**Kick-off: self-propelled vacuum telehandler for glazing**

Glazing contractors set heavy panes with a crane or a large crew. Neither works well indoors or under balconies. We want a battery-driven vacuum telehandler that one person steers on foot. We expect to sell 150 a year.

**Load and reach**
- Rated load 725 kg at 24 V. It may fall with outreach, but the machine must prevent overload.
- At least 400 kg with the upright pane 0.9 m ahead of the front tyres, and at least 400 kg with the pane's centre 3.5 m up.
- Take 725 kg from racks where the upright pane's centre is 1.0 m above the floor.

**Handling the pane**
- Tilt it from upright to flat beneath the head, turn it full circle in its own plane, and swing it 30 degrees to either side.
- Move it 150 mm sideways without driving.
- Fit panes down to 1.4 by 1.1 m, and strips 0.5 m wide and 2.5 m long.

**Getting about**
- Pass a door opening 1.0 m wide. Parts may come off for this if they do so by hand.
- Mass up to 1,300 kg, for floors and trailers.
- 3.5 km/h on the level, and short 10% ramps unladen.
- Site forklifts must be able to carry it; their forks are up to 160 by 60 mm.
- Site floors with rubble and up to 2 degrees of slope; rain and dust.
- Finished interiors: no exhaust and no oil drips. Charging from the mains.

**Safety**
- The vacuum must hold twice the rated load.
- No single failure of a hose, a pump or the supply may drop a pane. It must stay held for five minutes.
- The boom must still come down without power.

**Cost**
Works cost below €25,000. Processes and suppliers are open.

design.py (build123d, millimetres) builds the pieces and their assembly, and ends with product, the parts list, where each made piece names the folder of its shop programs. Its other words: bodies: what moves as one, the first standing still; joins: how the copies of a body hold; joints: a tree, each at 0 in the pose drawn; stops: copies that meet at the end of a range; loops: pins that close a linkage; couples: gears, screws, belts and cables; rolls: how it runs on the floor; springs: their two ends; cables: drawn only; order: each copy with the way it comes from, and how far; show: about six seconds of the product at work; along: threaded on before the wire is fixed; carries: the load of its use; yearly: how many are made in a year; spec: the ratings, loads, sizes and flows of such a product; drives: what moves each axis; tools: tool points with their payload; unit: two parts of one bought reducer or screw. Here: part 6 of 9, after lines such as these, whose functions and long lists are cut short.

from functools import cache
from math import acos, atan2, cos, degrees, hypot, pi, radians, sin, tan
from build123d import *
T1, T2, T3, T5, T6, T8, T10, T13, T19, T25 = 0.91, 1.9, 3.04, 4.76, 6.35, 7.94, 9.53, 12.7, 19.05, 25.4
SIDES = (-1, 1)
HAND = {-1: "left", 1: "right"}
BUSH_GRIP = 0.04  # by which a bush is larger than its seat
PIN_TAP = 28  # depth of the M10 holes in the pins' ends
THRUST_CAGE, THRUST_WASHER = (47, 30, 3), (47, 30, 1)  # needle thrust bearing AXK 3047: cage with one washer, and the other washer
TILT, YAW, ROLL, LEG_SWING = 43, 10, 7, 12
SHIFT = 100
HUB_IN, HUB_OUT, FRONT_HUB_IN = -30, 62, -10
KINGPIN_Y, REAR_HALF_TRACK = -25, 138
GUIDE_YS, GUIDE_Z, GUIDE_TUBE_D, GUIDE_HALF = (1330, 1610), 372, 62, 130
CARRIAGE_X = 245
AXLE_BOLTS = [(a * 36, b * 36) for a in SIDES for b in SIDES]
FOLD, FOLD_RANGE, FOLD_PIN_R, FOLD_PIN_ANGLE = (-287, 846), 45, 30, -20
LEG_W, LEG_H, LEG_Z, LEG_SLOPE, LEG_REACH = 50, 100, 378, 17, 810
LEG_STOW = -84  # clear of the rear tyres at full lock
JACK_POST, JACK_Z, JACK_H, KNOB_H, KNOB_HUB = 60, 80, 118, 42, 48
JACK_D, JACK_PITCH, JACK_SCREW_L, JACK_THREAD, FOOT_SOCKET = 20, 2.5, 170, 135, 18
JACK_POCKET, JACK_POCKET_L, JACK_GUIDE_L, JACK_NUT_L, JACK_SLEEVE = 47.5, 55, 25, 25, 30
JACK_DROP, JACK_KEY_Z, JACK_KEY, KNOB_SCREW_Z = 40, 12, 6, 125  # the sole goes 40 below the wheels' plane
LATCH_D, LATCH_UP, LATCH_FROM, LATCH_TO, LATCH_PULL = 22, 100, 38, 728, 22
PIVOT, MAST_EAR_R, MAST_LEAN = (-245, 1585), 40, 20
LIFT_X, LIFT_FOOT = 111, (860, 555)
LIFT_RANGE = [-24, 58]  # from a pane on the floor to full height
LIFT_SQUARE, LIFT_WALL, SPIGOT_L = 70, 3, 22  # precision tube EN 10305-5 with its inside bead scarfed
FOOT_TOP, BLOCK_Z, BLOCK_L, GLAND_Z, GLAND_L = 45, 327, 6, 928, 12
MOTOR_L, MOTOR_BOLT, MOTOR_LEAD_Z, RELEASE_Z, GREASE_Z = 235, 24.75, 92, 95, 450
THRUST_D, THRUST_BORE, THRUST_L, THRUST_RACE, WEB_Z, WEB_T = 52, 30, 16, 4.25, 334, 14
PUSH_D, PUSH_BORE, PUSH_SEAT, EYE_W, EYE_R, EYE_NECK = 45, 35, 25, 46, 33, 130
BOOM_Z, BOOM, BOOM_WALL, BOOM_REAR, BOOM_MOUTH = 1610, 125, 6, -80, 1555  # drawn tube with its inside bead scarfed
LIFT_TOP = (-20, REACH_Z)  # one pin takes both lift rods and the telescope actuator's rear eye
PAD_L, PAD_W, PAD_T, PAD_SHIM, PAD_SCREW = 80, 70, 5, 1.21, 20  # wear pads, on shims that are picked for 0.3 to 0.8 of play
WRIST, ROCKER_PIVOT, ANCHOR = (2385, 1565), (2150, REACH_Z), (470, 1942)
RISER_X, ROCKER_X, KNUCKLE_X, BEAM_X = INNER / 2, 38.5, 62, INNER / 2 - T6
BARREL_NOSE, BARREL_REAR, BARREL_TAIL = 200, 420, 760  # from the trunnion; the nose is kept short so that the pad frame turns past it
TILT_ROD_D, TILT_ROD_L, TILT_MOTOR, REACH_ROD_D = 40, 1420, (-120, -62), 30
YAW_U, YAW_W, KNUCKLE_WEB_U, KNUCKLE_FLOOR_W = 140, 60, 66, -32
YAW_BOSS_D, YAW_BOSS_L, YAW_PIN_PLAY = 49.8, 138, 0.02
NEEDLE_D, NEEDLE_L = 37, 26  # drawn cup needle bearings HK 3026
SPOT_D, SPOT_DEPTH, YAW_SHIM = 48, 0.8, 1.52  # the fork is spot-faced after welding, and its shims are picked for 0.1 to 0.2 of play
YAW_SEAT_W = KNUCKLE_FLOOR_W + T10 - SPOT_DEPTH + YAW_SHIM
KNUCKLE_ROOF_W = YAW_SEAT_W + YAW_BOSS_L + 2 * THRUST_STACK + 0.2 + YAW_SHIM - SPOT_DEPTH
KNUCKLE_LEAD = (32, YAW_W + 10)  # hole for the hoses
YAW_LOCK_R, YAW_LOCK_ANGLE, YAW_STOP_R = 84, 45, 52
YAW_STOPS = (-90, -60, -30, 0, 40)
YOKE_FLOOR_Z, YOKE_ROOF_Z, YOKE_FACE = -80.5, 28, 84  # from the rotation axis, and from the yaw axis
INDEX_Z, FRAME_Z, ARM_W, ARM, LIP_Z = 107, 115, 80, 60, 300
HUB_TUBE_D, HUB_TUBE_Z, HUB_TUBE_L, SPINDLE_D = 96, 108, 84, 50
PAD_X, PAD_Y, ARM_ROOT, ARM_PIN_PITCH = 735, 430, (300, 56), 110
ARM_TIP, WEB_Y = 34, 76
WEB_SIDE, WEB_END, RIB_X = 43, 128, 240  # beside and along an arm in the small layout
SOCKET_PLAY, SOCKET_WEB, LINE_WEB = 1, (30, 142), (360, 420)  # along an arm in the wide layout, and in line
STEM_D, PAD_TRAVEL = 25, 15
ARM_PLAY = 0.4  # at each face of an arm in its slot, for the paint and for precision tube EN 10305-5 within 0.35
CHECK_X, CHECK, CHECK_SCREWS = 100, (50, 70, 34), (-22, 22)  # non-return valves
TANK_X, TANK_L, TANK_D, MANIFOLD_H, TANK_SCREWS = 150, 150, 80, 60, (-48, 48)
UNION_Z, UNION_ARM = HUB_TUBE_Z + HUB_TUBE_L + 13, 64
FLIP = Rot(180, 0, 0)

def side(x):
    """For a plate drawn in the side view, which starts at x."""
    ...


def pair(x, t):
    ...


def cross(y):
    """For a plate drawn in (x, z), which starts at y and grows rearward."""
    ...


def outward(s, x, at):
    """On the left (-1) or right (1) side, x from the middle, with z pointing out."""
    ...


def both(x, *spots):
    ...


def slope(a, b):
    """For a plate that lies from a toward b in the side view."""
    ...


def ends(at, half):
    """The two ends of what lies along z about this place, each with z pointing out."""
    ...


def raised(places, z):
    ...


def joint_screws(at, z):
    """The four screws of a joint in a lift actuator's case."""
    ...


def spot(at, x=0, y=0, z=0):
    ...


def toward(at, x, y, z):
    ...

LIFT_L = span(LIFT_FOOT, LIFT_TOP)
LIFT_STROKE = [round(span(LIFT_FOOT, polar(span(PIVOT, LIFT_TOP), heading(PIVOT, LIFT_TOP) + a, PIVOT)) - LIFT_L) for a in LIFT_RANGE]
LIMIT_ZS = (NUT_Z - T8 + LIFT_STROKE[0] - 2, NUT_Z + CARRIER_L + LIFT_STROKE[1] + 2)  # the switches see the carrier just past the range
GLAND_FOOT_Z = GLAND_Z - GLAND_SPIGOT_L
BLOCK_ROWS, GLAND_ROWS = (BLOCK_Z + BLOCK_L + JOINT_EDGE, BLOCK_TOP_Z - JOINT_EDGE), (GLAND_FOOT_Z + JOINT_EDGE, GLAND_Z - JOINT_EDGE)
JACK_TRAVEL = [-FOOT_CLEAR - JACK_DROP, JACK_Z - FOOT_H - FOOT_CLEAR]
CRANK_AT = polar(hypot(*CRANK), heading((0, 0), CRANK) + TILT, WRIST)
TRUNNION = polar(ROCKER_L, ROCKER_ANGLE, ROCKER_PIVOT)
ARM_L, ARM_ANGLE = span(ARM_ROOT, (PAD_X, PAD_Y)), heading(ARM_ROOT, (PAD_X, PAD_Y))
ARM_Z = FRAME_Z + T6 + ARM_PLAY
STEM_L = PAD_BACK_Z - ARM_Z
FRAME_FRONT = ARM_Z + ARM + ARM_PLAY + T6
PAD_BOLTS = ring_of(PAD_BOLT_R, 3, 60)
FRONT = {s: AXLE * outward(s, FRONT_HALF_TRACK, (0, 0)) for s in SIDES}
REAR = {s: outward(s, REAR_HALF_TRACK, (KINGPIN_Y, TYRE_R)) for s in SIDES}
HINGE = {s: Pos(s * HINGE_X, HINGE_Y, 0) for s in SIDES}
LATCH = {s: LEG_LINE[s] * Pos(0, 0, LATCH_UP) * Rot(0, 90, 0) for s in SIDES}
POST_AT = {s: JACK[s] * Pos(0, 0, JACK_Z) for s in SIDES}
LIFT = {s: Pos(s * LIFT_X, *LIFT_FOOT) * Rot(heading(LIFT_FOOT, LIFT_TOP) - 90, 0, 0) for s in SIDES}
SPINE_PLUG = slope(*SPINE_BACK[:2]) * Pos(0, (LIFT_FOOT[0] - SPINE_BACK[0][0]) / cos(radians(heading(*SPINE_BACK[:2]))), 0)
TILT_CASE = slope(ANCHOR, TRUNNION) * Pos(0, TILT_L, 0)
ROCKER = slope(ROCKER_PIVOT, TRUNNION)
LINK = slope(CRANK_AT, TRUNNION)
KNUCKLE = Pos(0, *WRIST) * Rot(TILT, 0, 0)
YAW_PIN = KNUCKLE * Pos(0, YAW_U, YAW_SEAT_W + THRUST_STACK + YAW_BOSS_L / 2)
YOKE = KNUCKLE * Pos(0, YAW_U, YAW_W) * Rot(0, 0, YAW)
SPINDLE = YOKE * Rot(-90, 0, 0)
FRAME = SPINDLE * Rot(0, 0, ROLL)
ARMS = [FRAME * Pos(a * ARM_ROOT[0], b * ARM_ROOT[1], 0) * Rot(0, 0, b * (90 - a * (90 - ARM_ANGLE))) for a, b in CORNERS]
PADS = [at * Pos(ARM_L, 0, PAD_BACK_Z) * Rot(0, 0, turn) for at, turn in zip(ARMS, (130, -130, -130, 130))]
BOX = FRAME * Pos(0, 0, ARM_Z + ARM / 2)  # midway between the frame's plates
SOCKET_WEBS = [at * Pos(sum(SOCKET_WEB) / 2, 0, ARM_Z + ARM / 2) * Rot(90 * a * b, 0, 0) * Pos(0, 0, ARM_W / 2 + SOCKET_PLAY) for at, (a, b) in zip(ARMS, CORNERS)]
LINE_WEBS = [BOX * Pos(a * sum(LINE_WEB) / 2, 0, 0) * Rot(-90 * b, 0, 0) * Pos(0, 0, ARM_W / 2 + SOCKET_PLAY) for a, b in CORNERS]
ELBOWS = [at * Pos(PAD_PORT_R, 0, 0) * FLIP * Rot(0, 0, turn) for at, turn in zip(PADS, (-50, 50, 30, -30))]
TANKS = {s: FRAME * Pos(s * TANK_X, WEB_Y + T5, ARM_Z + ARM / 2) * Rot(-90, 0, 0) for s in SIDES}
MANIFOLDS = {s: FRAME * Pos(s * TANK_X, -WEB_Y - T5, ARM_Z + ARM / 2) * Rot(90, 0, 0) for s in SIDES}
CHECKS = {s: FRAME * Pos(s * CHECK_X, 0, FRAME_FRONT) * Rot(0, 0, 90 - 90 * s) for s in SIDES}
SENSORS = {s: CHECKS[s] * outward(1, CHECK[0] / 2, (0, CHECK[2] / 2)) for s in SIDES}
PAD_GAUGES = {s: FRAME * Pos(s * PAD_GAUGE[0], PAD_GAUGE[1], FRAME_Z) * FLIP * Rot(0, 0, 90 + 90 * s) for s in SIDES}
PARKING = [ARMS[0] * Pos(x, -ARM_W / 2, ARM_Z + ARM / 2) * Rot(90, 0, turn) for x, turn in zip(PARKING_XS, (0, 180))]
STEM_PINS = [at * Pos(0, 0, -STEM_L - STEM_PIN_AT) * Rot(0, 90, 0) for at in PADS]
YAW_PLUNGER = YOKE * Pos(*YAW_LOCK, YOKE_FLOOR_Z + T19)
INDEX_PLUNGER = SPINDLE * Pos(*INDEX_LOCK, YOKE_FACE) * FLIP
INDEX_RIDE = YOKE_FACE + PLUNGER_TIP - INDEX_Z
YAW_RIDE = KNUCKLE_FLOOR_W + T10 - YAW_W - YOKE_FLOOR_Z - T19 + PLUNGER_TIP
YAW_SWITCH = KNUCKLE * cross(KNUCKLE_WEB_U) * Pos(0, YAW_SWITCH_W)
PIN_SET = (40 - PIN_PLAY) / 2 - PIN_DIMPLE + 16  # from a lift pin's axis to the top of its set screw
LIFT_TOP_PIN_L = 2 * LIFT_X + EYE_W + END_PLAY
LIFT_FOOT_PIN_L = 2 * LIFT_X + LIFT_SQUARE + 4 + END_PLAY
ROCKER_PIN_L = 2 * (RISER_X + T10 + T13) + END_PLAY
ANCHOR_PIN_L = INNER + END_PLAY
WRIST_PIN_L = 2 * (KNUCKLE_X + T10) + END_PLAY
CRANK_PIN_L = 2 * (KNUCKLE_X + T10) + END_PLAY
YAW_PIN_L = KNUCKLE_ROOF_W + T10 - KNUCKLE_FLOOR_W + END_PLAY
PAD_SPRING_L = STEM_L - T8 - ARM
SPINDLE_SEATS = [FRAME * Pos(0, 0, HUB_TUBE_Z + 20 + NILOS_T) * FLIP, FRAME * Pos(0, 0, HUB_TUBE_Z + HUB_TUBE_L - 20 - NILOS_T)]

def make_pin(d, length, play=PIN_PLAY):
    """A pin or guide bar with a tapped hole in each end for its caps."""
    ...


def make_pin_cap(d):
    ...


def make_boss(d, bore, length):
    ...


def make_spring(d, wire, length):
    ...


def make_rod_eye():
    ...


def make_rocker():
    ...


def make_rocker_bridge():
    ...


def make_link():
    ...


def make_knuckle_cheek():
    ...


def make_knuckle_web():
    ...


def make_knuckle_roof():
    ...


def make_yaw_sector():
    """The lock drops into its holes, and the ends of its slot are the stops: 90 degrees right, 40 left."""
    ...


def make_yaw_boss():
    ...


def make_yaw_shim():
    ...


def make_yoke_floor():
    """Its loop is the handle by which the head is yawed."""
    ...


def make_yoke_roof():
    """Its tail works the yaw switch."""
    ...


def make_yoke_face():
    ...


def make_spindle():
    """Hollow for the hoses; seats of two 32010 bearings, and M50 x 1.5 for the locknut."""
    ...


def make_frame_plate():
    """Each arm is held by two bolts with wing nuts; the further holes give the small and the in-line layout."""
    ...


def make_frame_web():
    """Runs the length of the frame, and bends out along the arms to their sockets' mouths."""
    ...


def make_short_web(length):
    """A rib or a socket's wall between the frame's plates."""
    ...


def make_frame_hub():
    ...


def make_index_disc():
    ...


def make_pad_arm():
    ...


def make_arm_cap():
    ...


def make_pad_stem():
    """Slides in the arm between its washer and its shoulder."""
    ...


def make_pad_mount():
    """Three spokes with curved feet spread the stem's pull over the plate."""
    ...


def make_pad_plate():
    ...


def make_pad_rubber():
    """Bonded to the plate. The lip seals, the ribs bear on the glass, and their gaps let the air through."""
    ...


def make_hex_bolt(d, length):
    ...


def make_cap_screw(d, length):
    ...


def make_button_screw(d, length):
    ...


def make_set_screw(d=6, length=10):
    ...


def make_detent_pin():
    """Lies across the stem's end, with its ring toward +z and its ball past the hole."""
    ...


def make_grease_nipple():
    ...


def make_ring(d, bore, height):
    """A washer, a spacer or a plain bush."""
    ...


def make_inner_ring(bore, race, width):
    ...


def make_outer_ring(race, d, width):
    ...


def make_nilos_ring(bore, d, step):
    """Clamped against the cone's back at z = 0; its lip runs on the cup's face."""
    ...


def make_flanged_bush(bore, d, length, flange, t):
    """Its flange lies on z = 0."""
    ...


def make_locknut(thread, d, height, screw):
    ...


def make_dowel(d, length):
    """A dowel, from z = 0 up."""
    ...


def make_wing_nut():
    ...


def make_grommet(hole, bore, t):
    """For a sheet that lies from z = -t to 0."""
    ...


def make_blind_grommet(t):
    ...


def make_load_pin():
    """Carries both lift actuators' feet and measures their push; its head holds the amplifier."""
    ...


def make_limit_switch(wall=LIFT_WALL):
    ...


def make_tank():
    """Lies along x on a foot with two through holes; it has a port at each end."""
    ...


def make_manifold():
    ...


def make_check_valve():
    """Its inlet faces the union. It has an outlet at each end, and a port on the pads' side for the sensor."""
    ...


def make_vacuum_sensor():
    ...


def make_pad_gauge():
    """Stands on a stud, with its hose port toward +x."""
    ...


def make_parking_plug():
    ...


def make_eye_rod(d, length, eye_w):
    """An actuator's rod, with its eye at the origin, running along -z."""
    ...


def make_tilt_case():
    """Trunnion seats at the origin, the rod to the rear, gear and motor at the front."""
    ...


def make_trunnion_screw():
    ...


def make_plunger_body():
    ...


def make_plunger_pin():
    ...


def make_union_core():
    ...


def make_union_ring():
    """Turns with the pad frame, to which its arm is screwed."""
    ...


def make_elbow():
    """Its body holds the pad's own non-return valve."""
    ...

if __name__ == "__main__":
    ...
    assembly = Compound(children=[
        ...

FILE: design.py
        LIFT[1] * Pos(0, 0, GLAND_FOOT_Z) * make_ring(50 + BUSH_GRIP, 45.06, 40),  # Gland bush-2
        LIFT[1] * Pos(0, 0, GLAND_Z + GLAND_L - 7) * make_ring(55 + BUSH_GRIP, 45, 7),  # Wiper-2
        *[at * make_button_screw(8, 12) for z in GLAND_ROWS for at in joint_screws(LIFT[1], z)],  # Button screw M8x12
        LIFT[1] * Pos(0, -LIFT_SQUARE / 2, MOTOR_LEAD_Z) * Rot(90, 0, 0) * make_grommet(32, 27, LIFT_WALL),  # Motor grommet-2
        *[LIFT[1] * Pos(0, -LIFT_SQUARE / 2, z) * Rot(90, 0, 0) * make_limit_switch() for z in LIMIT_ZS],  # Limit switch
        LIFT[1] * Pos(0, LIFT_SQUARE / 2, GREASE_Z) * Rot(-90, 0, 0) * make_blind_grommet(LIFT_WALL),  # Grease plug-2
        LIFT[1] * Pos(0, LIFT_SQUARE / 2, RELEASE_Z) * Rot(-90, 0, 0) * make_blind_grommet(LIFT_WALL),  # Release plug-2
        LIFT[1] * Pos(0, 0, LIFT_L) * make_rod_eye(),  # Rod eye-2
        LIFT[1] * Pos(-PUSH_D / 2, 0, LIFT_L - EYE_NECK - PUSH_SEAT / 2) * Rot(0, 90, 0) * make_dowel(10, PUSH_D),  # Eye dowel-2
        LIFT[1] * Pos(0, 0, LIFT_L) * Rot(0, 90, 0) * Pos(0, 0, -EYE_W / 2) * make_ring(46 + BUSH_GRIP, 40, EYE_W),  # Eye bush-2
        # Lift pins
        outward(1, 0, LIFT_FOOT) * make_load_pin(),  # Load pin-1
        Pos(0, *LIFT_FOOT) * Pos(0, 0, PIN_SET) * make_set_screw(10, 16),  # Set screw M10x16-3
        SPINE_PLUG * make_blind_grommet(T5),  # Spine plug-1
        outward(-1, LIFT_FOOT_PIN_L / 2, LIFT_FOOT) * make_pin_cap(52),  # Large pin cap-11
        outward(-1, LIFT_FOOT_PIN_L / 2 + T5, LIFT_FOOT) * make_button_screw(10, 20),  # Button screw M10x20-16
        *[at * make_pin_cap(52) for at in ends(outward(1, 0, LIFT_TOP), LIFT_TOP_PIN_L / 2)],  # Large pin cap
        *[at * make_button_screw(10, 20) for at in ends(outward(1, 0, LIFT_TOP), LIFT_TOP_PIN_L / 2 + T5)],  # Button screw M10x20
        # Wrist
        ROCKER * Pos(0, 0, -T6 / 2) * make_rocker_bridge(),  # Rocker bridge-1
        *[ROCKER * at * make_rocker() for at in pair(ROCKER_X, T10)],  # Rocker
        *[at * make_boss(44, 30, 22) for at in both(ROCKER_X + T10 - 11, ROCKER_PIVOT)],  # Rocker boss
        *[at * make_flanged_bush(25, 30, 20, 36, 1.5) for at in both(ROCKER_X + T10, ROCKER_PIVOT)],  # Bush 25
        *[at * make_ring(23 + BUSH_GRIP, 20, T10) for at in both(ROCKER_X, TRUNNION)],  # Bush 20
        outward(1, 0, ROCKER_PIVOT) * make_pin(25, ROCKER_PIN_L),  # Rocker pin-1
        *[at * make_pin_cap(38) for at in ends(outward(1, 0, ROCKER_PIVOT), ROCKER_PIN_L / 2)],  # Small pin cap
        *[at * make_button_screw(10, 20) for at in ends(outward(1, 0, ROCKER_PIVOT), ROCKER_PIN_L / 2 + T5)],  # Button screw M10x20
        KNUCKLE * cross(KNUCKLE_WEB_U + T10) * make_knuckle_web(),  # Knuckle web-1
        KNUCKLE * Pos(0, YAW_U, KNUCKLE_FLOOR_W) * make_yaw_sector(),  # Yaw sector-1
        KNUCKLE * Pos(0, YAW_U, KNUCKLE_ROOF_W) * make_knuckle_roof(),  # Knuckle roof-1
        *[KNUCKLE * at * make_knuckle_cheek() for at in pair(KNUCKLE_X, T10)],  # Knuckle cheek
        KNUCKLE * cross(KNUCKLE_WEB_U) * Pos(*KNUCKLE_LEAD) * make_grommet(36, 30, T10),  # Knuckle grommet-1
        YAW_SWITCH * make_limit_switch(T10),  # Yaw switch-1
        *[KNUCKLE * Pos(0, YAW_U, w) * make_yaw_shim() for w in (YAW_SEAT_W - YAW_SHIM, KNUCKLE_ROOF_W + SPOT_DEPTH - YAW_SHIM)],  # Yaw shim
        outward(1, 0, WRIST) * make_pin(30, WRIST_PIN_L),  # Wrist pin-1
        *[at * make_pin_cap(38) for at in ends(outward(1, 0, WRIST), WRIST_PIN_L / 2)],  # Small pin cap
        *[at * make_button_screw(10, 20) for at in ends(outward(1, 0, WRIST), WRIST_PIN_L / 2 + T5)],  # Button screw M10x20
        outward(1, 0, CRANK_AT) * make_boss(44, 30, 120),  # Link boss-1
        *[LINK * at * make_link() for at in pair(RISER_X, T10)],  # Link
        *[at * make_flanged_bush(25, 30, 20, 36, 1.5) for at in both(60, CRANK_AT)],  # Bush 25
        *[at * make_ring(23 + BUSH_GRIP, 20, T10) for at in both(RISER_X, TRUNNION)],  # Bush 20
        outward(1, 0, CRANK_AT) * make_pin(25, CRANK_PIN_L),  # Crank pin-1

        *[at * make_pin_cap(38) for at in ends(outward(1, 0, CRANK_AT), CRANK_PIN_L / 2)],  # Small pin cap
        *[at * make_button_screw(10, 20) for at in ends(outward(1, 0, CRANK_AT), CRANK_PIN_L / 2 + T5)],  # Button screw M10x20
        TILT_CASE * make_tilt_case(),  # Tilt case-1
        slope(ANCHOR, TRUNNION) * Rot(90, 0, 0) * make_eye_rod(TILT_ROD_D, TILT_ROD_L, 2 * BEAM_X - 1),  # Tilt rod-1
        outward(1, 0, ANCHOR) * make_pin(25, ANCHOR_PIN_L),  # Anchor pin-1
        *[at * make_pin_cap(38) for at in ends(outward(1, 0, ANCHOR), ANCHOR_PIN_L / 2)],  # Small pin cap
        *[at * make_button_screw(10, 20) for at in ends(outward(1, 0, ANCHOR), ANCHOR_PIN_L / 2 + T5)],  # Button screw M10x20
        *[at * make_trunnion_screw() for at in both(60, TRUNNION)],  # Trunnion screw
        YAW_PIN * make_yaw_boss(),  # Yaw boss-1
        YOKE * Pos(0, 0, YOKE_FLOOR_Z) * make_yoke_floor(),  # Yoke floor-1
        YOKE * Pos(0, 0, YOKE_ROOF_Z) * make_yoke_roof(),  # Yoke roof-1
        SPINDLE * Pos(0, 0, YOKE_FACE) * make_yoke_face(),  # Yoke face-1
        SPINDLE * make_spindle(),  # Spindle-1
        *[at * make_ring(NEEDLE_D, 30.04, NEEDLE_L) for at in ends(YAW_PIN, YAW_BOSS_L / 2 - NEEDLE_L - 0.5)],  # Needle bearing
        *[at * make_ring(*THRUST_CAGE) for at in ends(YAW_PIN, YAW_BOSS_L / 2)],  # Thrust cage
        *[at * make_ring(*THRUST_WASHER) for at in ends(YAW_PIN, YAW_BOSS_L / 2 + THRUST_CAGE[2])],  # Thrust washer
        YAW_PIN * outward(-1, YAW_BOSS_D / 2, (0, 0)) * make_grease_nipple(),  # Grease nipple-3
        INDEX_PLUNGER * make_plunger_body(),  # Plunger body-1
        INDEX_PLUNGER * Pos(0, 0, INDEX_RIDE) * make_plunger_pin(),  # Plunger pin-1
        YAW_PIN * make_pin(30, YAW_PIN_L, YAW_PIN_PLAY),  # Yaw pin-1
        *[at * make_pin_cap(38) for at in ends(YAW_PIN, YAW_PIN_L / 2)],  # Small pin cap
        *[at * make_button_screw(10, 20) for at in ends(YAW_PIN, YAW_PIN_L / 2 + T5)],  # Button screw M10x20
        YOKE * Pos(0, YAW_STOP_R, YOKE_FLOOR_Z + T19 - 30) * make_dowel(16, 30),  # Yaw stop-1
        YAW_PLUNGER * make_plunger_body(),  # Plunger body-2
        YAW_PLUNGER * Pos(0, 0, YAW_RIDE) * make_plunger_pin(),  # Plunger pin-2
        # Pad frame
        FRAME * make_frame_hub(),  # Frame hub-1
        FRAME * Pos(0, 0, FRAME_Z) * make_frame_plate(),  # Frame plate-1
        FRAME * Pos(0, 0, INDEX_Z) * make_index_disc(),  # Index disc-1
        *[BOX * Rot(turn, 0, 0) * make_frame_web() for turn in (180, 0)],  # Frame web
        *[BOX * Rot(0, 0, 90 * s) * cross(RIB_X + T5) * make_short_web(2 * WEB_Y) for s in SIDES],  # Frame rib
        *[at * make_short_web(SOCKET_WEB[1] - SOCKET_WEB[0]) for at in SOCKET_WEBS],  # Socket web
        *[at * make_short_web(LINE_WEB[1] - LINE_WEB[0]) for at in LINE_WEBS],  # Line web
        FRAME * Pos(0, 0, ARM_Z + ARM + ARM_PLAY) * make_frame_plate(),  # Frame plate-2
        SPINDLE_SEATS[0] * make_inner_ring(50, 64, 20),  # Spindle bearing inner ring-1
        SPINDLE_SEATS[0] * make_outer_ring(64, 80, 15.5),  # Spindle bearing outer ring-1
        SPINDLE_SEATS[1] * make_inner_ring(50, 64, 20),  # Spindle bearing inner ring-2
        SPINDLE_SEATS[1] * make_outer_ring(64, 80, 15.5),  # Spindle bearing outer ring-2
        *[at * make_nilos_ring(50, 78, 4.5) for at in raised(SPINDLE_SEATS, 20)],  # Spindle seal
        SPINDLE * Pos(0, 0, HUB_TUBE_Z + HUB_TUBE_L) * make_locknut(50, 70, 13, True),  # Spindle nut-1
        SPINDLE * Pos(0, -SPINDLE_D / 2 - 10, HUB_TUBE_Z + HUB_TUBE_L + 6.5) * Rot(90, 0, 0) * make_set_screw(),  # Set screw-6
        SPINDLE * Pos(0, 0, UNION_Z) * make_union_core(),  # Union core-1
        FRAME * Pos(0, 0, UNION_Z) * make_union_ring(),  # Union ring-1
        FRAME * Pos(0, UNION_ARM, UNION_Z + 14) * make_cap_screw(5, 40),  # Cap screw M5x40-1
        *[at * make_tank() for at in list(TANKS.values())],  # Tank
        *[at * make_manifold() for at in list(MANIFOLDS.values())],  # Manifold
        *[at * Pos(x, 0, 11) * make_cap_screw(5, 16) for at in [*TANKS.values(), *MANIFOLDS.values()] for x in TANK_SCREWS],  # Cap screw M5x16
        *[at * make_check_valve() for at in CHECKS.values()],  # Check valve
        *[at * Pos(0, y, 11) * make_cap_screw(5, 16) for at in CHECKS.values() for y in CHECK_SCREWS],  # Cap screw M5x16
        *[at * make_vacuum_sensor() for at in SENSORS.values()],  # Vacuum sensor
        *[at * make_pad_gauge() for at in PAD_GAUGES.values()],  # Pad gauge
        ARMS[0] * Pos(0, 0, ARM_Z + ARM / 2) * make_pad_arm(),  # Pad arm-1
        ARMS[0] * Pos(0, 0, ARM_Z + ARM / 2) * side(ARM_L + ARM_TIP) * make_arm_cap(),  # Arm cap-1
        ARMS[1] * Pos(0, 0, ARM_Z + ARM / 2) * make_pad_arm(),  # Pad arm-2
        ARMS[1] * Pos(0, 0, ARM_Z + ARM / 2) * side(ARM_L + ARM_TIP) * make_arm_cap(),  # Arm cap-2
        ARMS[2] * Pos(0, 0, ARM_Z + ARM / 2) * make_pad_arm(),  # Pad arm-3
        ARMS[2] * Pos(0, 0, ARM_Z + ARM / 2) * side(ARM_L + ARM_TIP) * make_arm_cap(),  # Arm cap-3
        ARMS[3] * Pos(0, 0, ARM_Z + ARM / 2) * make_pad_arm(),  # Pad arm-4
        ARMS[3] * Pos(0, 0, ARM_Z + ARM / 2) * side(ARM_L + ARM_TIP) * make_arm_cap(),  # Arm cap-4
        *[at * Pos(x, 0, FRAME_Z) * FLIP * make_hex_bolt(12, 90) for at in ARMS for x in (0, ARM_PIN_PITCH)],  # Bolt M12x90
        *[at * Pos(x, 0, FRAME_FRONT) * make_wing_nut() for at in ARMS for x in (0, ARM_PIN_PITCH)],  # Wing nut
        *[at * make_parking_plug() for at in PARKING],  # Parking plug
        *[at * make_spring(40, 4, PAD_SPRING_L) for at in raised(PADS, ARM - STEM_L)],  # Pad spring
        PADS[0] * make_pad_plate(),  # Pad plate-1
        PADS[0] * make_pad_rubber(),  # Pad rubber-1
        ELBOWS[0] * make_elbow(),  # Elbow-1
        PADS[0] * Pos(0, 0, -T8) * make_pad_mount(),  # Pad mount-1
        PADS[0] * make_pad_stem(),  # Pad stem-1
        *[PADS[0] * Pos(*at, -T8) * FLIP * make_cap_screw(8, 16) for at in PAD_BOLTS],  # Cap screw M8x16
        PADS[0] * Pos(0, 0, -STEM_L) * FLIP * make_ring(37, 21, 3),  # Washer M20-5
        STEM_PINS[0] * make_detent_pin(),  # Detent pin-1
        PADS[1] * make_pad_plate(),  # Pad plate-2
        PADS[1] * make_pad_rubber(),  # Pad rubber-2
        ELBOWS[1] * make_elbow(),  # Elbow-2
        PADS[1] * Pos(0, 0, -T8) * make_pad_mount(),  # Pad mount-2
        PADS[1] * make_pad_stem(),  # Pad stem-2
        *[PADS[1] * Pos(*at, -T8) * FLIP * make_cap_screw(8, 16) for at in PAD_BOLTS],  # Cap screw M8x16
        PADS[1] * Pos(0, 0, -STEM_L) * FLIP * make_ring(37, 21, 3),  # Washer M20-6
        STEM_PINS[1] * make_detent_pin(),  # Detent pin-2
        PADS[2] * make_pad_plate(),  # Pad plate-3
        PADS[2] * make_pad_rubber(),  # Pad rubber-3
        ELBOWS[2] * make_elbow(),  # Elbow-3
        PADS[2] * Pos(0, 0, -T8) * make_pad_mount(),  # Pad mount-3
        PADS[2] * make_pad_stem(),  # Pad stem-3
        *[PADS[2] * Pos(*at, -T8) * FLIP * make_cap_screw(8, 16) for at in PAD_BOLTS],  # Cap screw M8x16
        PADS[2] * Pos(0, 0, -STEM_L) * FLIP * make_ring(37, 21, 3),  # Washer M20-7
        STEM_PINS[2] * make_detent_pin(),  # Detent pin-3
        PADS[3] * make_pad_plate(),  # Pad plate-4
        PADS[3] * make_pad_rubber(),  # Pad rubber-4
        ELBOWS[3] * make_elbow(),  # Elbow-4
        PADS[3] * Pos(0, 0, -T8) * make_pad_mount(),  # Pad mount-4
        PADS[3] * make_pad_stem(),  # Pad stem-4
        *[PADS[3] * Pos(*at, -T8) * FLIP * make_cap_screw(8, 16) for at in PAD_BOLTS],  # Cap screw M8x16
        PADS[3] * Pos(0, 0, -STEM_L) * FLIP * make_ring(37, 21, 3),  # Washer M20-8
        STEM_PINS[3] * make_detent_pin(),  # Detent pin-4
    ])


def copies(name, first, last):
    return [f"{name}-{k}" for k in range(first, last + 1)]


def female(d, pitch, spots, start, end, on=Plane.XY):
    return [{"male": False, "d": d, "pitch": pitch, "from": spot(on.location, *at, start), "to": spot(on.location, *at, end)} for at in spots]


def male(d, pitch, start, end):
    return [{"male": True, "d": d, "pitch": pitch, "from": [0, 0, start], "to": [0, 0, end]}]


def hinge(name, on, moves, at, axis=(1, 0, 0), **more):
    return {"name": name, "type": "hinge", "on": on, "moves": moves, "at": list(at), "axis": list(axis), **more}


def slide(name, on, moves, at, axis, low, high, **more):
    return {"name": name, "type": "slide", "on": on, "moves": moves, "at": list(at), "axis": list(axis), "range": [low, high], **more}


def stop(joint, at, a, b):
    return {"joint": joint, "at": at, "between": [a, b]}


YELLOW, BLACK = "#f2b705 paint", "#1e1e20 paint"
NO = {-1: 1, 1: 2}  # the number of a left or right copy
REACH_RANGE, TILT_RANGE = [-600, 200], [-125 - TILT, 55 - TILT]
YAW_RANGE, LEG_RANGE = [YAW_STOPS[0] - YAW, YAW_STOPS[-1] - YAW], [LEG_STOW - LEG_SWING, 0]
JACK_RANGE = [-360 * travel / JACK_PITCH for travel in JACK_TRAVEL[::-1]]
PLUNGER_PULL = 11
TOOL = spot(FRAME, z=LIP_Z)
SHORT_WEBS = [*copies("Frame rib", 1, 2), *copies("Socket web", 1, 4), *copies("Line web", 1, 4)]

JOINTS = [
    *[hinge(f"{HAND[s]} drive wheel", "axle", f"{HAND[s]} front wheel", spot(FRONT[s])) for s in SIDES],
    # The rear wheels are turned across for it; if not, the machine slews a little about them
    slide("side-shift", "axle", "chassis", (0, GUIDE_YS[0], GUIDE_Z), (1, 0, 0), 0, 2 * SHIFT),
    hinge("steering", "chassis", "steering", (0, KINGPIN_Y, 700), (0, 0, 1), range=[-90, 90], holds_by="hand"),
    *[hinge(f"{HAND[s]} rear wheel", "steering", f"{HAND[s]} rear wheel", spot(REAR[s])) for s in SIDES],
    hinge("tiller fold", "steering", "tiller", (0, *FOLD), range=[0, FOLD_RANGE], holds_by=["Friction washer-1", "Tiller arm-1"]),
    *[hinge(f"{HAND[s]} leg", "chassis", f"{HAND[s]} leg", spot(HINGE[s], z=LEG_Z), (0, 0, s), range=LEG_RANGE, after={f"{HAND[s]} latch": LATCH_PULL}, holds_by=[f"Latch rod-{NO[s]}", f"Upper lug-{NO[s]}"]) for s in SIDES],
    *[slide(f"{HAND[s]} latch", f"{HAND[s]} leg", f"{HAND[s]} latch", spot(LATCH[s], z=300), toward(LATCH[s], 0, 0, 1), 0, LATCH_PULL) for s in SIDES],
    # The foot reaches below the wheels' plane, for hollows in the ground; on a level floor it stops there and takes load.
    *[hinge(f"{HAND[s]} jack", f"{HAND[s]} leg", f"{HAND[s]} knob", spot(POST_AT[s], z=JACK_H - 30), (0, 0, 1), range=JACK_RANGE) for s in SIDES],
    *[slide(f"{HAND[s]} foot", f"{HAND[s]} leg", f"{HAND[s]} foot", spot(POST_AT[s], z=JACK_KEY_Z), (0, 0, 1), *JACK_TRAVEL) for s in SIDES],
    hinge("lift", "chassis", "boom", (0, *PIVOT), range=LIFT_RANGE),
    *[hinge(f"{HAND[s]} lift swing", "chassis", f"{HAND[s]} lift case", spot(LIFT[s])) for s in SIDES],
    *[slide(f"{HAND[s]} lift stroke", f"{HAND[s]} lift case", f"{HAND[s]} lift rod", spot(LIFT[s], z=GLAND_Z), toward(LIFT[s], 0, 0, 1), LIFT_STROKE[0] - 2, LIFT_STROKE[1] + 2) for s in SIDES],
    *[hinge(f"{HAND[s]} lift screw", f"{HAND[s]} lift case", f"{HAND[s]} lift screw", spot(LIFT[s], z=WEB_Z), toward(LIFT[s], 0, 0, 1)) for s in SIDES],
    slide("telescope", "boom", "inner boom", (0, BOOM_MOUTH - PAD_L, BOOM_Z), (0, 1, 0), *REACH_RANGE),
    hinge("tilt", "inner boom", "knuckle", (0, *WRIST), range=TILT_RANGE),
    hinge("rocker", "inner boom", "rocker", (0, *ROCKER_PIVOT)),
    hinge("link", "knuckle", "link", (0, *CRANK_AT)),
    hinge("tilt anchor", "inner boom", "tilt rod", (0, *ANCHOR)),
    slide("tilt stroke", "tilt rod", "tilt case", spot(TILT_CASE, y=-BARREL_TAIL), toward(TILT_CASE, 0, 1, 0), -60, 550),
    hinge("yaw", "knuckle", "yoke", spot(YAW_PIN), toward(YOKE, 0, 0, 1), range=YAW_RANGE, after={"yaw lock": PLUNGER_PULL - YAW_RIDE, "tilt": -TILT}, holds_by=["Plunger pin-2", "Yaw sector-1"]),
    slide("yaw lock", "yoke", "yaw lock", spot(YAW_PLUNGER), toward(YAW_PLUNGER, 0, 0, 1), 0, PLUNGER_PULL - YAW_RIDE, holds_by=["Plunger pin-2", "Plunger body-2"]),
    hinge("rotation", "yoke", "pad frame", spot(FRAME, z=HUB_TUBE_Z + HUB_TUBE_L / 2), toward(FRAME, 0, 0, 1), after={"rotation lock": PLUNGER_PULL - INDEX_RIDE, "tilt": -TILT}, holds_by=["Plunger pin-1", "Index disc-1"]),
    slide("rotation lock", "yoke", "rotation lock", spot(INDEX_PLUNGER), toward(INDEX_PLUNGER, 0, 0, 1), 0, PLUNGER_PULL - INDEX_RIDE, holds_by=["Plunger pin-1", "Plunger body-1"]),
    *[slide(f"pad {k + 1}", "pad frame", f"pad {k + 1}", spot(at, z=ARM / 2 - STEM_L), toward(at, 0, 0, -1), 0, PAD_TRAVEL) for k, at in enumerate(PADS)],
]

STOPS = [
    *[stop("steering", at, "Stop pin-1", "Steering stop-1") for at in (-90, 90)],
    *[stop("tiller fold", at, "Fold pin-1", "Tiller root-1") for at in (0, FOLD_RANGE)],
    *[stop(f"{HAND[s]} leg", at, f"Latch block-{NO[s]}", f"Upper lug-{NO[s]}") for s in SIDES for at in LEG_RANGE],
    *[stop(f"{HAND[s]} latch", 0, f"Latch sleeve-{NO[s]}", f"Latch block-{NO[s]}") for s in SIDES],
    *[stop(f"{HAND[s]} latch", LATCH_PULL, f"Latch sleeve-{NO[s]}", f"Latch guide-{3 * NO[s] - 2}") for s in SIDES],
    *[stop(f"{HAND[s]} foot", at, f"{a}-{NO[s]}", f"{b}-{NO[s]}") for s in SIDES for at, a, b in zip(JACK_TRAVEL, ("Jack screw", "Foot"), ("Key screw", "Jack post"))],
    *[stop("yaw", at, "Yaw stop-1", "Yaw sector-1") for at in YAW_RANGE],
    stop("yaw lock", 0, "Plunger pin-2", "Yaw sector-1"),
    stop("yaw lock", PLUNGER_PULL - YAW_RIDE, "Plunger pin-2", "Plunger body-2"),
    stop("rotation lock", 0, "Plunger pin-1", "Index disc-1"),
    stop("rotation lock", PLUNGER_PULL - INDEX_RIDE, "Plunger pin-1", "Plunger body-1"),
    *[stop(f"pad {k}", PAD_TRAVEL, f"Pad stem-{k}", f"Pad arm-{k}") for k in (1, 2, 3, 4)],
    *[stop(f"pad {k}", 0, f"Washer M20-{4 + k}", f"Pad arm-{k}") for k in (1, 2, 3, 4)],
]

product = {
    "name": "Vacuum glazing telehandler, 725 kg",
    "yearly": 150,
    "pieces": {
        "Tub floor": {"folder": "tub_floor", "material": "structural steel S355", "finish": YELLOW},
        "Fork pocket": {"folder": "fork_pocket", "material": "structural steel S355", "finish": BLACK},
        "Tub rail": {"folder": "tub_rail", "material": "structural steel S355", "finish": YELLOW},
        "Bolt spacer": {"folder": "bolt_spacer", "material": "structural steel S355", "finish": YELLOW},
        "Guide tube": {"folder": "guide_tube", "material": "structural steel S355", "finish": YELLOW},
        "Battery stop": {"folder": "battery_stop", "material": "structural steel S355", "finish": YELLOW},
        "Tub wall": {"folder": "tub_wall", "material": "structural steel S355", "finish": YELLOW},
        "Tub web": {"folder": "tub_web", "material": "structural steel S355", "finish": YELLOW},
        "Tub side": {"folder": "tub_side", "material": "structural steel S355", "finish": YELLOW},
        "Tub roof": {"folder": "tub_roof", "material": "structural steel S355", "finish": YELLOW},
        "Lower lug": {"folder": "lower_lug", "material": "structural steel S355", "finish": YELLOW},
        "Upper lug": {"folder": "upper_lug", "material": "structural steel S355", "finish": YELLOW},
        "Shelf": {"folder": "shelf", "material": "mild steel S235", "finish": YELLOW},
        "Housing rear": {"folder": "housing_rear", "material": "structural steel S355", "finish": YELLOW},
        "Housing front": {"folder": "housing_front", "material": "structural steel S355", "finish": YELLOW},
        "Guide bar": {"folder": "guide_bar", "material": "alloy steel 42CrMo4", "finish": "chrome"},
        "Carriage plate": {"folder": "carriage_plate", "material": "structural steel S355", "finish": BLACK},
        "Large pin cap": {"folder": "large_pin_cap", "material": "mild steel S235", "finish": "zinc steel"},
        "Front hub": {"folder": "front_hub", "material": "structural steel S355", "finish": BLACK},
        "Hub flange": {"folder": "hub_flange", "material": "structural steel S355", "finish": BLACK},
        "Rail shim": {"folder": "rail_shim", "material": "steel DC01", "finish": "zinc steel"},
        "Spine belly": {"folder": "spine_belly", "material": "mild steel S235", "finish": YELLOW},
        "Spine tail": {"folder": "spine_tail", "material": "structural steel S355", "finish": BLACK},
        "Head tube": {"folder": "head_tube", "material": "structural steel S355", "finish": YELLOW},
        "Steering stop": {"folder": "steering_stop", "material": "structural steel S355", "finish": BLACK},
        "Spine side": {"folder": "spine_side", "material": "structural steel S355", "finish": BLACK},
        "Ballast tie": {"folder": "ballast_tie", "material": "structural steel S355", "finish": BLACK},
        "Lift boss": {"folder": "lift_boss", "material": "structural steel S355", "finish": BLACK},
        "Spine top": {"folder": "spine_top", "material": "structural steel S355", "finish": BLACK},
        "Spine back": {"folder": "spine_back", "material": "mild steel S235", "finish": BLACK},
        "Hitch": {"folder": "hitch", "material": "mild steel S235", "finish": YELLOW},
        "Hitch bar": {"folder": "hitch_bar", "material": "stainless steel 304", "finish": "stainless steel"},
        "Hitch cap": {"folder": "hitch_cap", "material": "structural steel S355", "finish": YELLOW},
        "Steering column": {"folder": "steering_column", "material": "structural steel S355", "finish": BLACK},
        "Rear axle": {"folder": "rear_axle", "material": "structural steel S355", "finish": "steel"},
        "Column cap": {"folder": "column_cap", "material": "structural steel S355", "finish": YELLOW},
        "Kingpin": {"folder": "kingpin", "material": "structural steel S355", "finish": "steel"},
        "Kingpin collar": {"folder": "kingpin_collar", "material": "structural steel S355", "finish": "zinc steel"},
        "Stop pin": {"folder": "stop_pin", "material": "structural steel S355", "finish": YELLOW},
        "Rear hub": {"folder": "rear_hub", "material": "structural steel S355", "finish": BLACK},
        "Hub spacer": {"folder": "hub_spacer", "material": "structural steel S355", "finish": "steel"},
        "Tiller hub": {"folder": "tiller_hub", "material": "structural steel S355", "finish": YELLOW},
        "Tiller root": {"folder": "tiller_root", "material": "structural steel S355", "finish": YELLOW},
        "Tiller web": {"folder": "tiller_web", "material": "structural steel S355", "finish": BLACK},
        "Small pin cap": {"folder": "small_pin_cap", "material": "mild steel S235", "finish": "zinc steel"},
        "Tiller skin": {"folder": "tiller_skin", "material": "mild steel S235", "finish": YELLOW},
        "Tiller arm": {"folder": "tiller_arm", "material": "structural steel S355", "finish": YELLOW},
        "Fold spacer": {"folder": "fold_spacer", "material": "mild steel S235", "finish": YELLOW},
        "Mast rear": {"folder": "mast_rear", "material": "structural steel S355", "finish": YELLOW},
        "Mast side": {"folder": "mast_side", "material": "structural steel S355", "finish": YELLOW},
        "Mast spacer": {"folder": "mast_spacer", "material": "structural steel S355", "finish": YELLOW},
        "Pivot boss": {"folder": "pivot_boss", "material": "structural steel S355", "finish": YELLOW},
        "Mast front": {"folder": "mast_front", "material": "mild steel S235", "finish": YELLOW},
        "Mast band": {"folder": "mast_band", "material": "structural steel S355", "finish": YELLOW},
        "Mast doubler": {"folder": "mast_doubler", "material": "structural steel S355", "finish": YELLOW},
        "Mast shim": {"folder": "mast_shim", "material": "steel DC01", "finish": "zinc steel"},
        "Console wrap": {"folder": "console_wrap", "material": "steel DC01", "finish": BLACK},
        "Console back": {"folder": "console_back", "material": "mild steel S235", "finish": BLACK},
        "Left console side": {"folder": "left_console_side", "material": "steel DC01", "finish": BLACK},
        "Right console side": {"folder": "right_console_side", "material": "steel DC01", "finish": BLACK},
        "Console panel": {"folder": "console_panel", "material": "steel DC01", "finish": "#0b8a4a paint"},
        "Ballast frame": {"folder": "ballast_frame", "material": "mild steel S235", "finish": BLACK},
        "Ballast plate": {"folder": "ballast_plate", "material": "mild steel S235", "finish": BLACK},
        "Left deck cheek": {"folder": "left_deck_cheek", "material": "mild steel S235", "finish": BLACK},
        "Deck cover": {"folder": "deck_cover", "material": "steel DC01", "finish": BLACK},
        "Remote peg": {"folder": "remote_peg", "material": "structural steel S355", "finish": BLACK},
        "Right deck cheek": {"folder": "right_deck_cheek", "material": "mild steel S235", "finish": BLACK},
        "Service panel": {"folder": "service_panel", "material": "steel DC01", "finish": BLACK},
        "Battery clamp": {"folder": "battery_clamp", "material": "mild steel S235", "finish": "zinc steel"},
        "Battery cover": {"folder": "battery_cover", "material": "mild steel S235", "finish": YELLOW},
        "Control board": {"folder": "control_board", "material": "FR4", "finish": "green plastic"},
        "Housing cover": {"folder": "housing_cover", "material": "steel DC01", "finish": YELLOW},
        "Leg tube": {"folder": "leg_tube", "material": "structural steel S355", "finish": YELLOW},
        "Leg end": {"folder": "leg_end", "material": "structural steel S355", "finish": YELLOW},
        "Leg boss": {"folder": "leg_boss", "material": "structural steel S355", "finish": YELLOW},
        "Leg cheek": {"folder": "leg_cheek", "material": "structural steel S355", "finish": YELLOW},
        "Cheek spacer": {"folder": "cheek_spacer", "material": "mild steel S235", "finish": YELLOW},
        "Jack post": {"folder": "jack_post", "material": "structural steel S355", "finish": YELLOW},
        "Jack guide": {"folder": "jack_guide", "material": "free-cutting steel 11SMnPb30", "finish": "zinc steel"},
        "Jack nut": {"folder": "jack_nut", "material": "free-cutting steel 11SMnPb30", "finish": "steel", "threads": female(JACK_D, JACK_PITCH, [(0, 0)], 0, JACK_NUT_L - 1)},
        "Jack screw": {"folder": "jack_screw", "material": "steel C45", "finish": "zinc steel", "threads": male(JACK_D, JACK_PITCH, JACK_SCREW_L, JACK_SCREW_L - JACK_THREAD)},
        "Latch guide": {"folder": "latch_guide", "material": "structural steel S355", "finish": BLACK},
        "Latch block": {"folder": "latch_block", "material": "structural steel S355", "finish": YELLOW},
        "Bumper": {"folder": "bumper", "material": "acetal (POM)", "finish": "black plastic"},
        "Leg pin": {"folder": "leg_pin", "material": "alloy steel 42CrMo4", "finish": "steel"},
        "Latch sleeve": {"folder": "latch_sleeve", "material": "free-cutting steel 11SMnPb30", "finish": BLACK},
        "Latch spring": {"folder": "latch_spring", "material": "spring steel", "finish": "steel"},
        "Latch rod": {"folder": "latch_rod", "material": "alloy steel 42CrMo4", "finish": "dark grey paint"},
        "Foot": {"folder": "foot", "material": "aluminium 6061-T6", "finish": BLACK},
        "Outer boom": {"folder": "outer_boom", "material": "structural steel S355", "finish": BLACK},
        "Actuator hood": {"folder": "actuator_hood", "material": "structural steel S355", "finish": BLACK},
        "Boom doubler": {"folder": "boom_doubler", "material": "structural steel S355", "finish": BLACK},
        "Lift top boss": {"folder": "lift_top_boss", "material": "structural steel S355", "finish": BLACK},
        "Inner boom": {"folder": "inner_boom", "material": "structural steel S355", "finish": YELLOW},
        "Riser": {"folder": "riser", "material": "structural steel S355", "finish": YELLOW},
        "Riser doubler": {"folder": "riser_doubler", "material": "structural steel S355", "finish": YELLOW},
        "Wrist boss": {"folder": "wrist_boss", "material": "structural steel S355", "finish": YELLOW},
        "Beam floor": {"folder": "beam_floor", "material": "structural steel S355", "finish": YELLOW},
        "Beam side": {"folder": "beam_side", "material": "structural steel S355", "finish": YELLOW},
        "Rear pad": {"folder": "rear_pad", "material": "acetal (POM)", "finish": "white plastic"},
        "Mouth pad": {"folder": "mouth_pad", "material": "acetal (POM)", "finish": "white plastic"},
        "Pad shim": {"folder": "pad_shim", "material": "steel DC01", "finish": "zinc steel"},
        "Tray floor": {"folder": "tray_floor", "material": "mild steel S235", "finish": BLACK},
        "Tray side": {"folder": "tray_side", "material": "mild steel S235", "finish": BLACK},
        "Tray end": {"folder": "tray_end", "material": "mild steel S235", "finish": BLACK},
        "Tray shim": {"folder": "tray_shim", "material": "steel DC01", "finish": "zinc steel"},
        "Side guard": {"folder": "side_guard", "material": "mild steel S235", "finish": "#33373d paint"},
        "Heel back": {"folder": "heel_back", "material": "mild steel S235", "finish": YELLOW},
        "Heel cheek": {"folder": "heel_cheek", "material": "mild steel S235", "finish": YELLOW},
        "Heel shim": {"folder": "heel_shim", "material": "steel DC01", "finish": "zinc steel"},
        "Heel box wrap": {"folder": "heel_box_wrap", "material": "mild steel S235", "finish": YELLOW},
        "Heel box side": {"folder": "heel_box_side", "material": "mild steel S235", "finish": YELLOW},
        "Hose drum": {"folder": "hose_drum", "material": "acetal (POM)", "finish": "black plastic"},
        "Pivot pin": {"folder": "pivot_pin", "material": "alloy steel 42CrMo4", "finish": "steel"},
        "Lift top pin": {"folder": "lift_top_pin", "material": "alloy steel 42CrMo4", "finish": "steel"},
        "Pivot flag": {"folder": "pivot_flag", "material": "structural steel S355", "finish": "zinc steel"},
        "Thrust block": {"folder": "thrust_block", "material": "aluminium 6061-T6", "finish": BLACK},
        "Nut plate": {"folder": "nut_plate", "material": "structural steel S355", "finish": "zinc steel"},
        "Carrier shoe": {"folder": "carrier_shoe", "material": "acetal (POM)", "finish": "white plastic"},
        "Nut carrier": {"folder": "nut_carrier", "material": "aluminium 6061-T6", "finish": "aluminium"},
        "Push tube": {"folder": "push_tube", "material": "steel C45", "finish": "chrome"},
        "Motor tube": {"folder": "motor_tube", "material": "structural steel S355", "finish": BLACK},
        "Lift foot": {"folder": "lift_foot", "material": "aluminium 6061-T6", "finish": BLACK},
        "Screw tube": {"folder": "screw_tube", "material": "structural steel S355", "finish": BLACK},
        "Gland": {"folder": "gland", "material": "aluminium 6061-T6", "finish": BLACK},
        "Rod eye": {"folder": "rod_eye", "material": "aluminium 6061-T6", "finish": BLACK},
        "Rocker bridge": {"folder": "rocker_bridge", "material": "structural steel S355", "finish": YELLOW},
        "Rocker": {"folder": "rocker", "material": "structural steel S355", "finish": YELLOW},
        "Rocker boss": {"folder": "rocker_boss", "material": "structural steel S355", "finish": YELLOW},
        "Rocker pin": {"folder": "rocker_pin", "material": "alloy steel 42CrMo4", "finish": "steel"},
        "Knuckle web": {"folder": "knuckle_web", "material": "structural steel S355", "finish": YELLOW},
        "Yaw sector": {"folder": "yaw_sector", "material": "structural steel S355", "finish": YELLOW},
        "Knuckle roof": {"folder": "knuckle_roof", "material": "structural steel S355", "finish": YELLOW},
        "Knuckle cheek": {"folder": "knuckle_cheek", "material": "structural steel S355", "finish": YELLOW},
        "Wrist pin": {"folder": "wrist_pin", "material": "alloy steel 42CrMo4", "finish": "steel"},
        "Link boss": {"folder": "link_boss", "material": "structural steel S355", "finish": YELLOW},
        "Link": {"folder": "link", "material": "structural steel S355", "finish": YELLOW},
        "Crank pin": {"folder": "crank_pin", "material": "alloy steel 42CrMo4", "finish": "steel"},
        "Anchor pin": {"folder": "anchor_pin", "material": "alloy steel 42CrMo4", "finish": "steel"},
        "Yaw boss": {"folder": "yaw_boss", "material": "structural steel S355", "finish": YELLOW},
        "Yaw shim": {"folder": "yaw_shim", "material": "steel DC01", "finish": "zinc steel"},
        "Yoke floor": {"folder": "yoke_floor", "material": "structural steel S355", "finish": YELLOW},
        "Yoke roof": {"folder": "yoke_roof", "material": "structural steel S355", "finish": YELLOW},
        "Yoke face": {"folder": "yoke_face", "material": "structural steel S355", "finish": YELLOW},
        "Spindle": {"folder": "spindle", "material": "structural steel S355", "finish": "steel"},
        "Yaw pin": {"folder": "yaw_pin", "material": "bearing steel 100Cr6", "finish": "steel"},
        "Frame hub": {"folder": "frame_hub", "material": "structural steel S355", "finish": YELLOW},
        "Frame plate": {"folder": "frame_plate", "material": "structural steel S355", "finish": YELLOW},
        "Index disc": {"folder": "index_disc", "material": "structural steel S355", "finish": YELLOW},
        "Frame web": {"folder": "frame_web", "material": "structural steel S355", "finish": YELLOW},
        "Frame rib": {"folder": "frame_rib", "material": "structural steel S355", "finish": YELLOW},
        "Socket web": {"folder": "socket_web", "material": "structural steel S355", "finish": YELLOW},
        "Line web": {"folder": "line_web", "material": "structural steel S355", "finish": YELLOW},
        "Pad arm": {"folder": "pad_arm", "material": "structural steel S355", "finish": YELLOW},
        "Arm cap": {"folder": "arm_cap", "material": "structural steel S355", "finish": YELLOW},
        "Pad spring": {"folder": "pad_spring", "material": "stainless steel 304", "finish": "stainless steel"},
        "Pad plate": {"folder": "pad_plate", "material": "aluminium 6061-T6", "finish": "aluminium"},
        "Pad rubber": {"folder": "pad_rubber", "material": "rubber EPDM", "finish": "black rubber"},
        "Pad mount": {"folder": "pad_mount", "material": "structural steel S355", "finish": YELLOW},
        "Pad stem": {"folder": "pad_stem", "material": "structural steel S355", "finish": YELLOW},
        "Weld nut": {"bought": "weld nut DIN 929 M8", "finish": "steel", "grams": 6, "threads": female(8, 1.25, [(0, 0)], 6.5, -0.9), "material": "steel"},
        "Bush 40": {"bought": "flanged bronze bush 40 x 46 x 35, self-lubricating with graphite plugs", "finish": "bronze", "grams": 135, "material": "bronze"},
        "Shelf grommet": {"bought": "rubber grommet strip for 5 plate, 310 long", "finish": "black rubber", "material": "rubber"},
        "Isolator": {"bought": "battery isolator 24 V 200 A, panel mounted", "finish": "red plastic", "grams": 180},
        "Plate grommet": {"bought": "rubber cable grommet for 24 hole, 8 plate", "finish": "black rubber", "material": "rubber"},
        "Lug grommet": {"bought": "rubber cable grommet for 12 hole, 14 plate", "finish": "black rubber", "material": "rubber"},
        "Leg switch": {"bought": "inductive safety switch 40 x 26 x 12, 24 V, range 6 mm, normally open, IP67", "finish": "black plastic", "grams": 40},
        "Cap screw M4x20": {"bought": "ISO4762 M4x20", "finish": "zinc steel"},
        "Inclinometer": {"bought": "two-axis inclinometer 24 V 1 W, CAN, IP67", "finish": "black plastic", "grams": 90},
        "Cap screw M5x10": {"bought": "ISO4762 M5x10", "finish": "zinc steel"},
        "Shift case": {"bought": "linear actuator 24 V 8 A, 6 kN, stroke 200, self-locking, with end switches", "finish": "black plastic", "grams": 3600},
        "Shift rod": {"bought": "linear actuator 24 V 8 A, 6 kN, stroke 200, self-locking, with end switches", "finish": "chrome", "grams": 900, "threads": female(12, 1.75, [(0, 0)], 0, -28), "material": "steel"},
        "Cap screw M8x16": {"bought": "ISO4762 M8x16", "finish": "zinc steel"},
        "Transaxle": {"bought": "transaxle: motor 24 V 1.2 kW, gearbox 70:1 with differential and spring-applied brake 16 N m", "finish": "dark grey paint", "grams": 29000, "threads": [t for s in SIDES for t in female(12, 1.75, AXLE_BOLTS, s * CARRIAGE_X, s * (CARRIAGE_X - 16), Plane.YZ)]},
        "Half shaft": {"bought": "transaxle: motor 24 V 1.2 kW, gearbox 70:1 with differential and spring-applied brake 16 N m", "finish": "steel", "grams": 3200, "threads": female(10, 1.5, [(0, 0)], HUB_OUT - 0.5, HUB_OUT - 0.5 - PIN_TAP), "material": "steel"},
        "Bolt M12x35": {"bought": "ISO4017 M12x35", "finish": "zinc steel"},
        "Bolt M12x40": {"bought": "ISO4017 M12x40", "finish": "zinc steel"},
        "Button screw M10x20": {"bought": "ISO7380 M10x20", "finish": "zinc steel"},
        "Hub key": {"bought": "parallel key DIN 6885 A 12 x 8 x 56", "finish": "steel", "grams": 40, "material": "steel"},
        "Wheel stud": {"bought": "ISO4017 M12x30", "finish": "blackened steel"},
        "Rim": {"bought": "wheel 580 x 160: foam-filled lugged tyre on a split steel rim, 5 holes on 140", "finish": BLACK, "grams": 7500, "material": "steel"},
        "Tyre": {"bought": "wheel 580 x 160: foam-filled lugged tyre on a split steel rim, 5 holes on 140", "finish": "black rubber", "grams": 21000, "material": "rubber"},
        "Wheel nut": {"bought": "ISO4032 M12", "finish": "blackened steel"},
        "Bolt M16x160": {"bought": "ISO4017 M16x160", "finish": "zinc steel"},

        "Nut M16": {"bought": "ISO4032 M16", "finish": "zinc steel"},
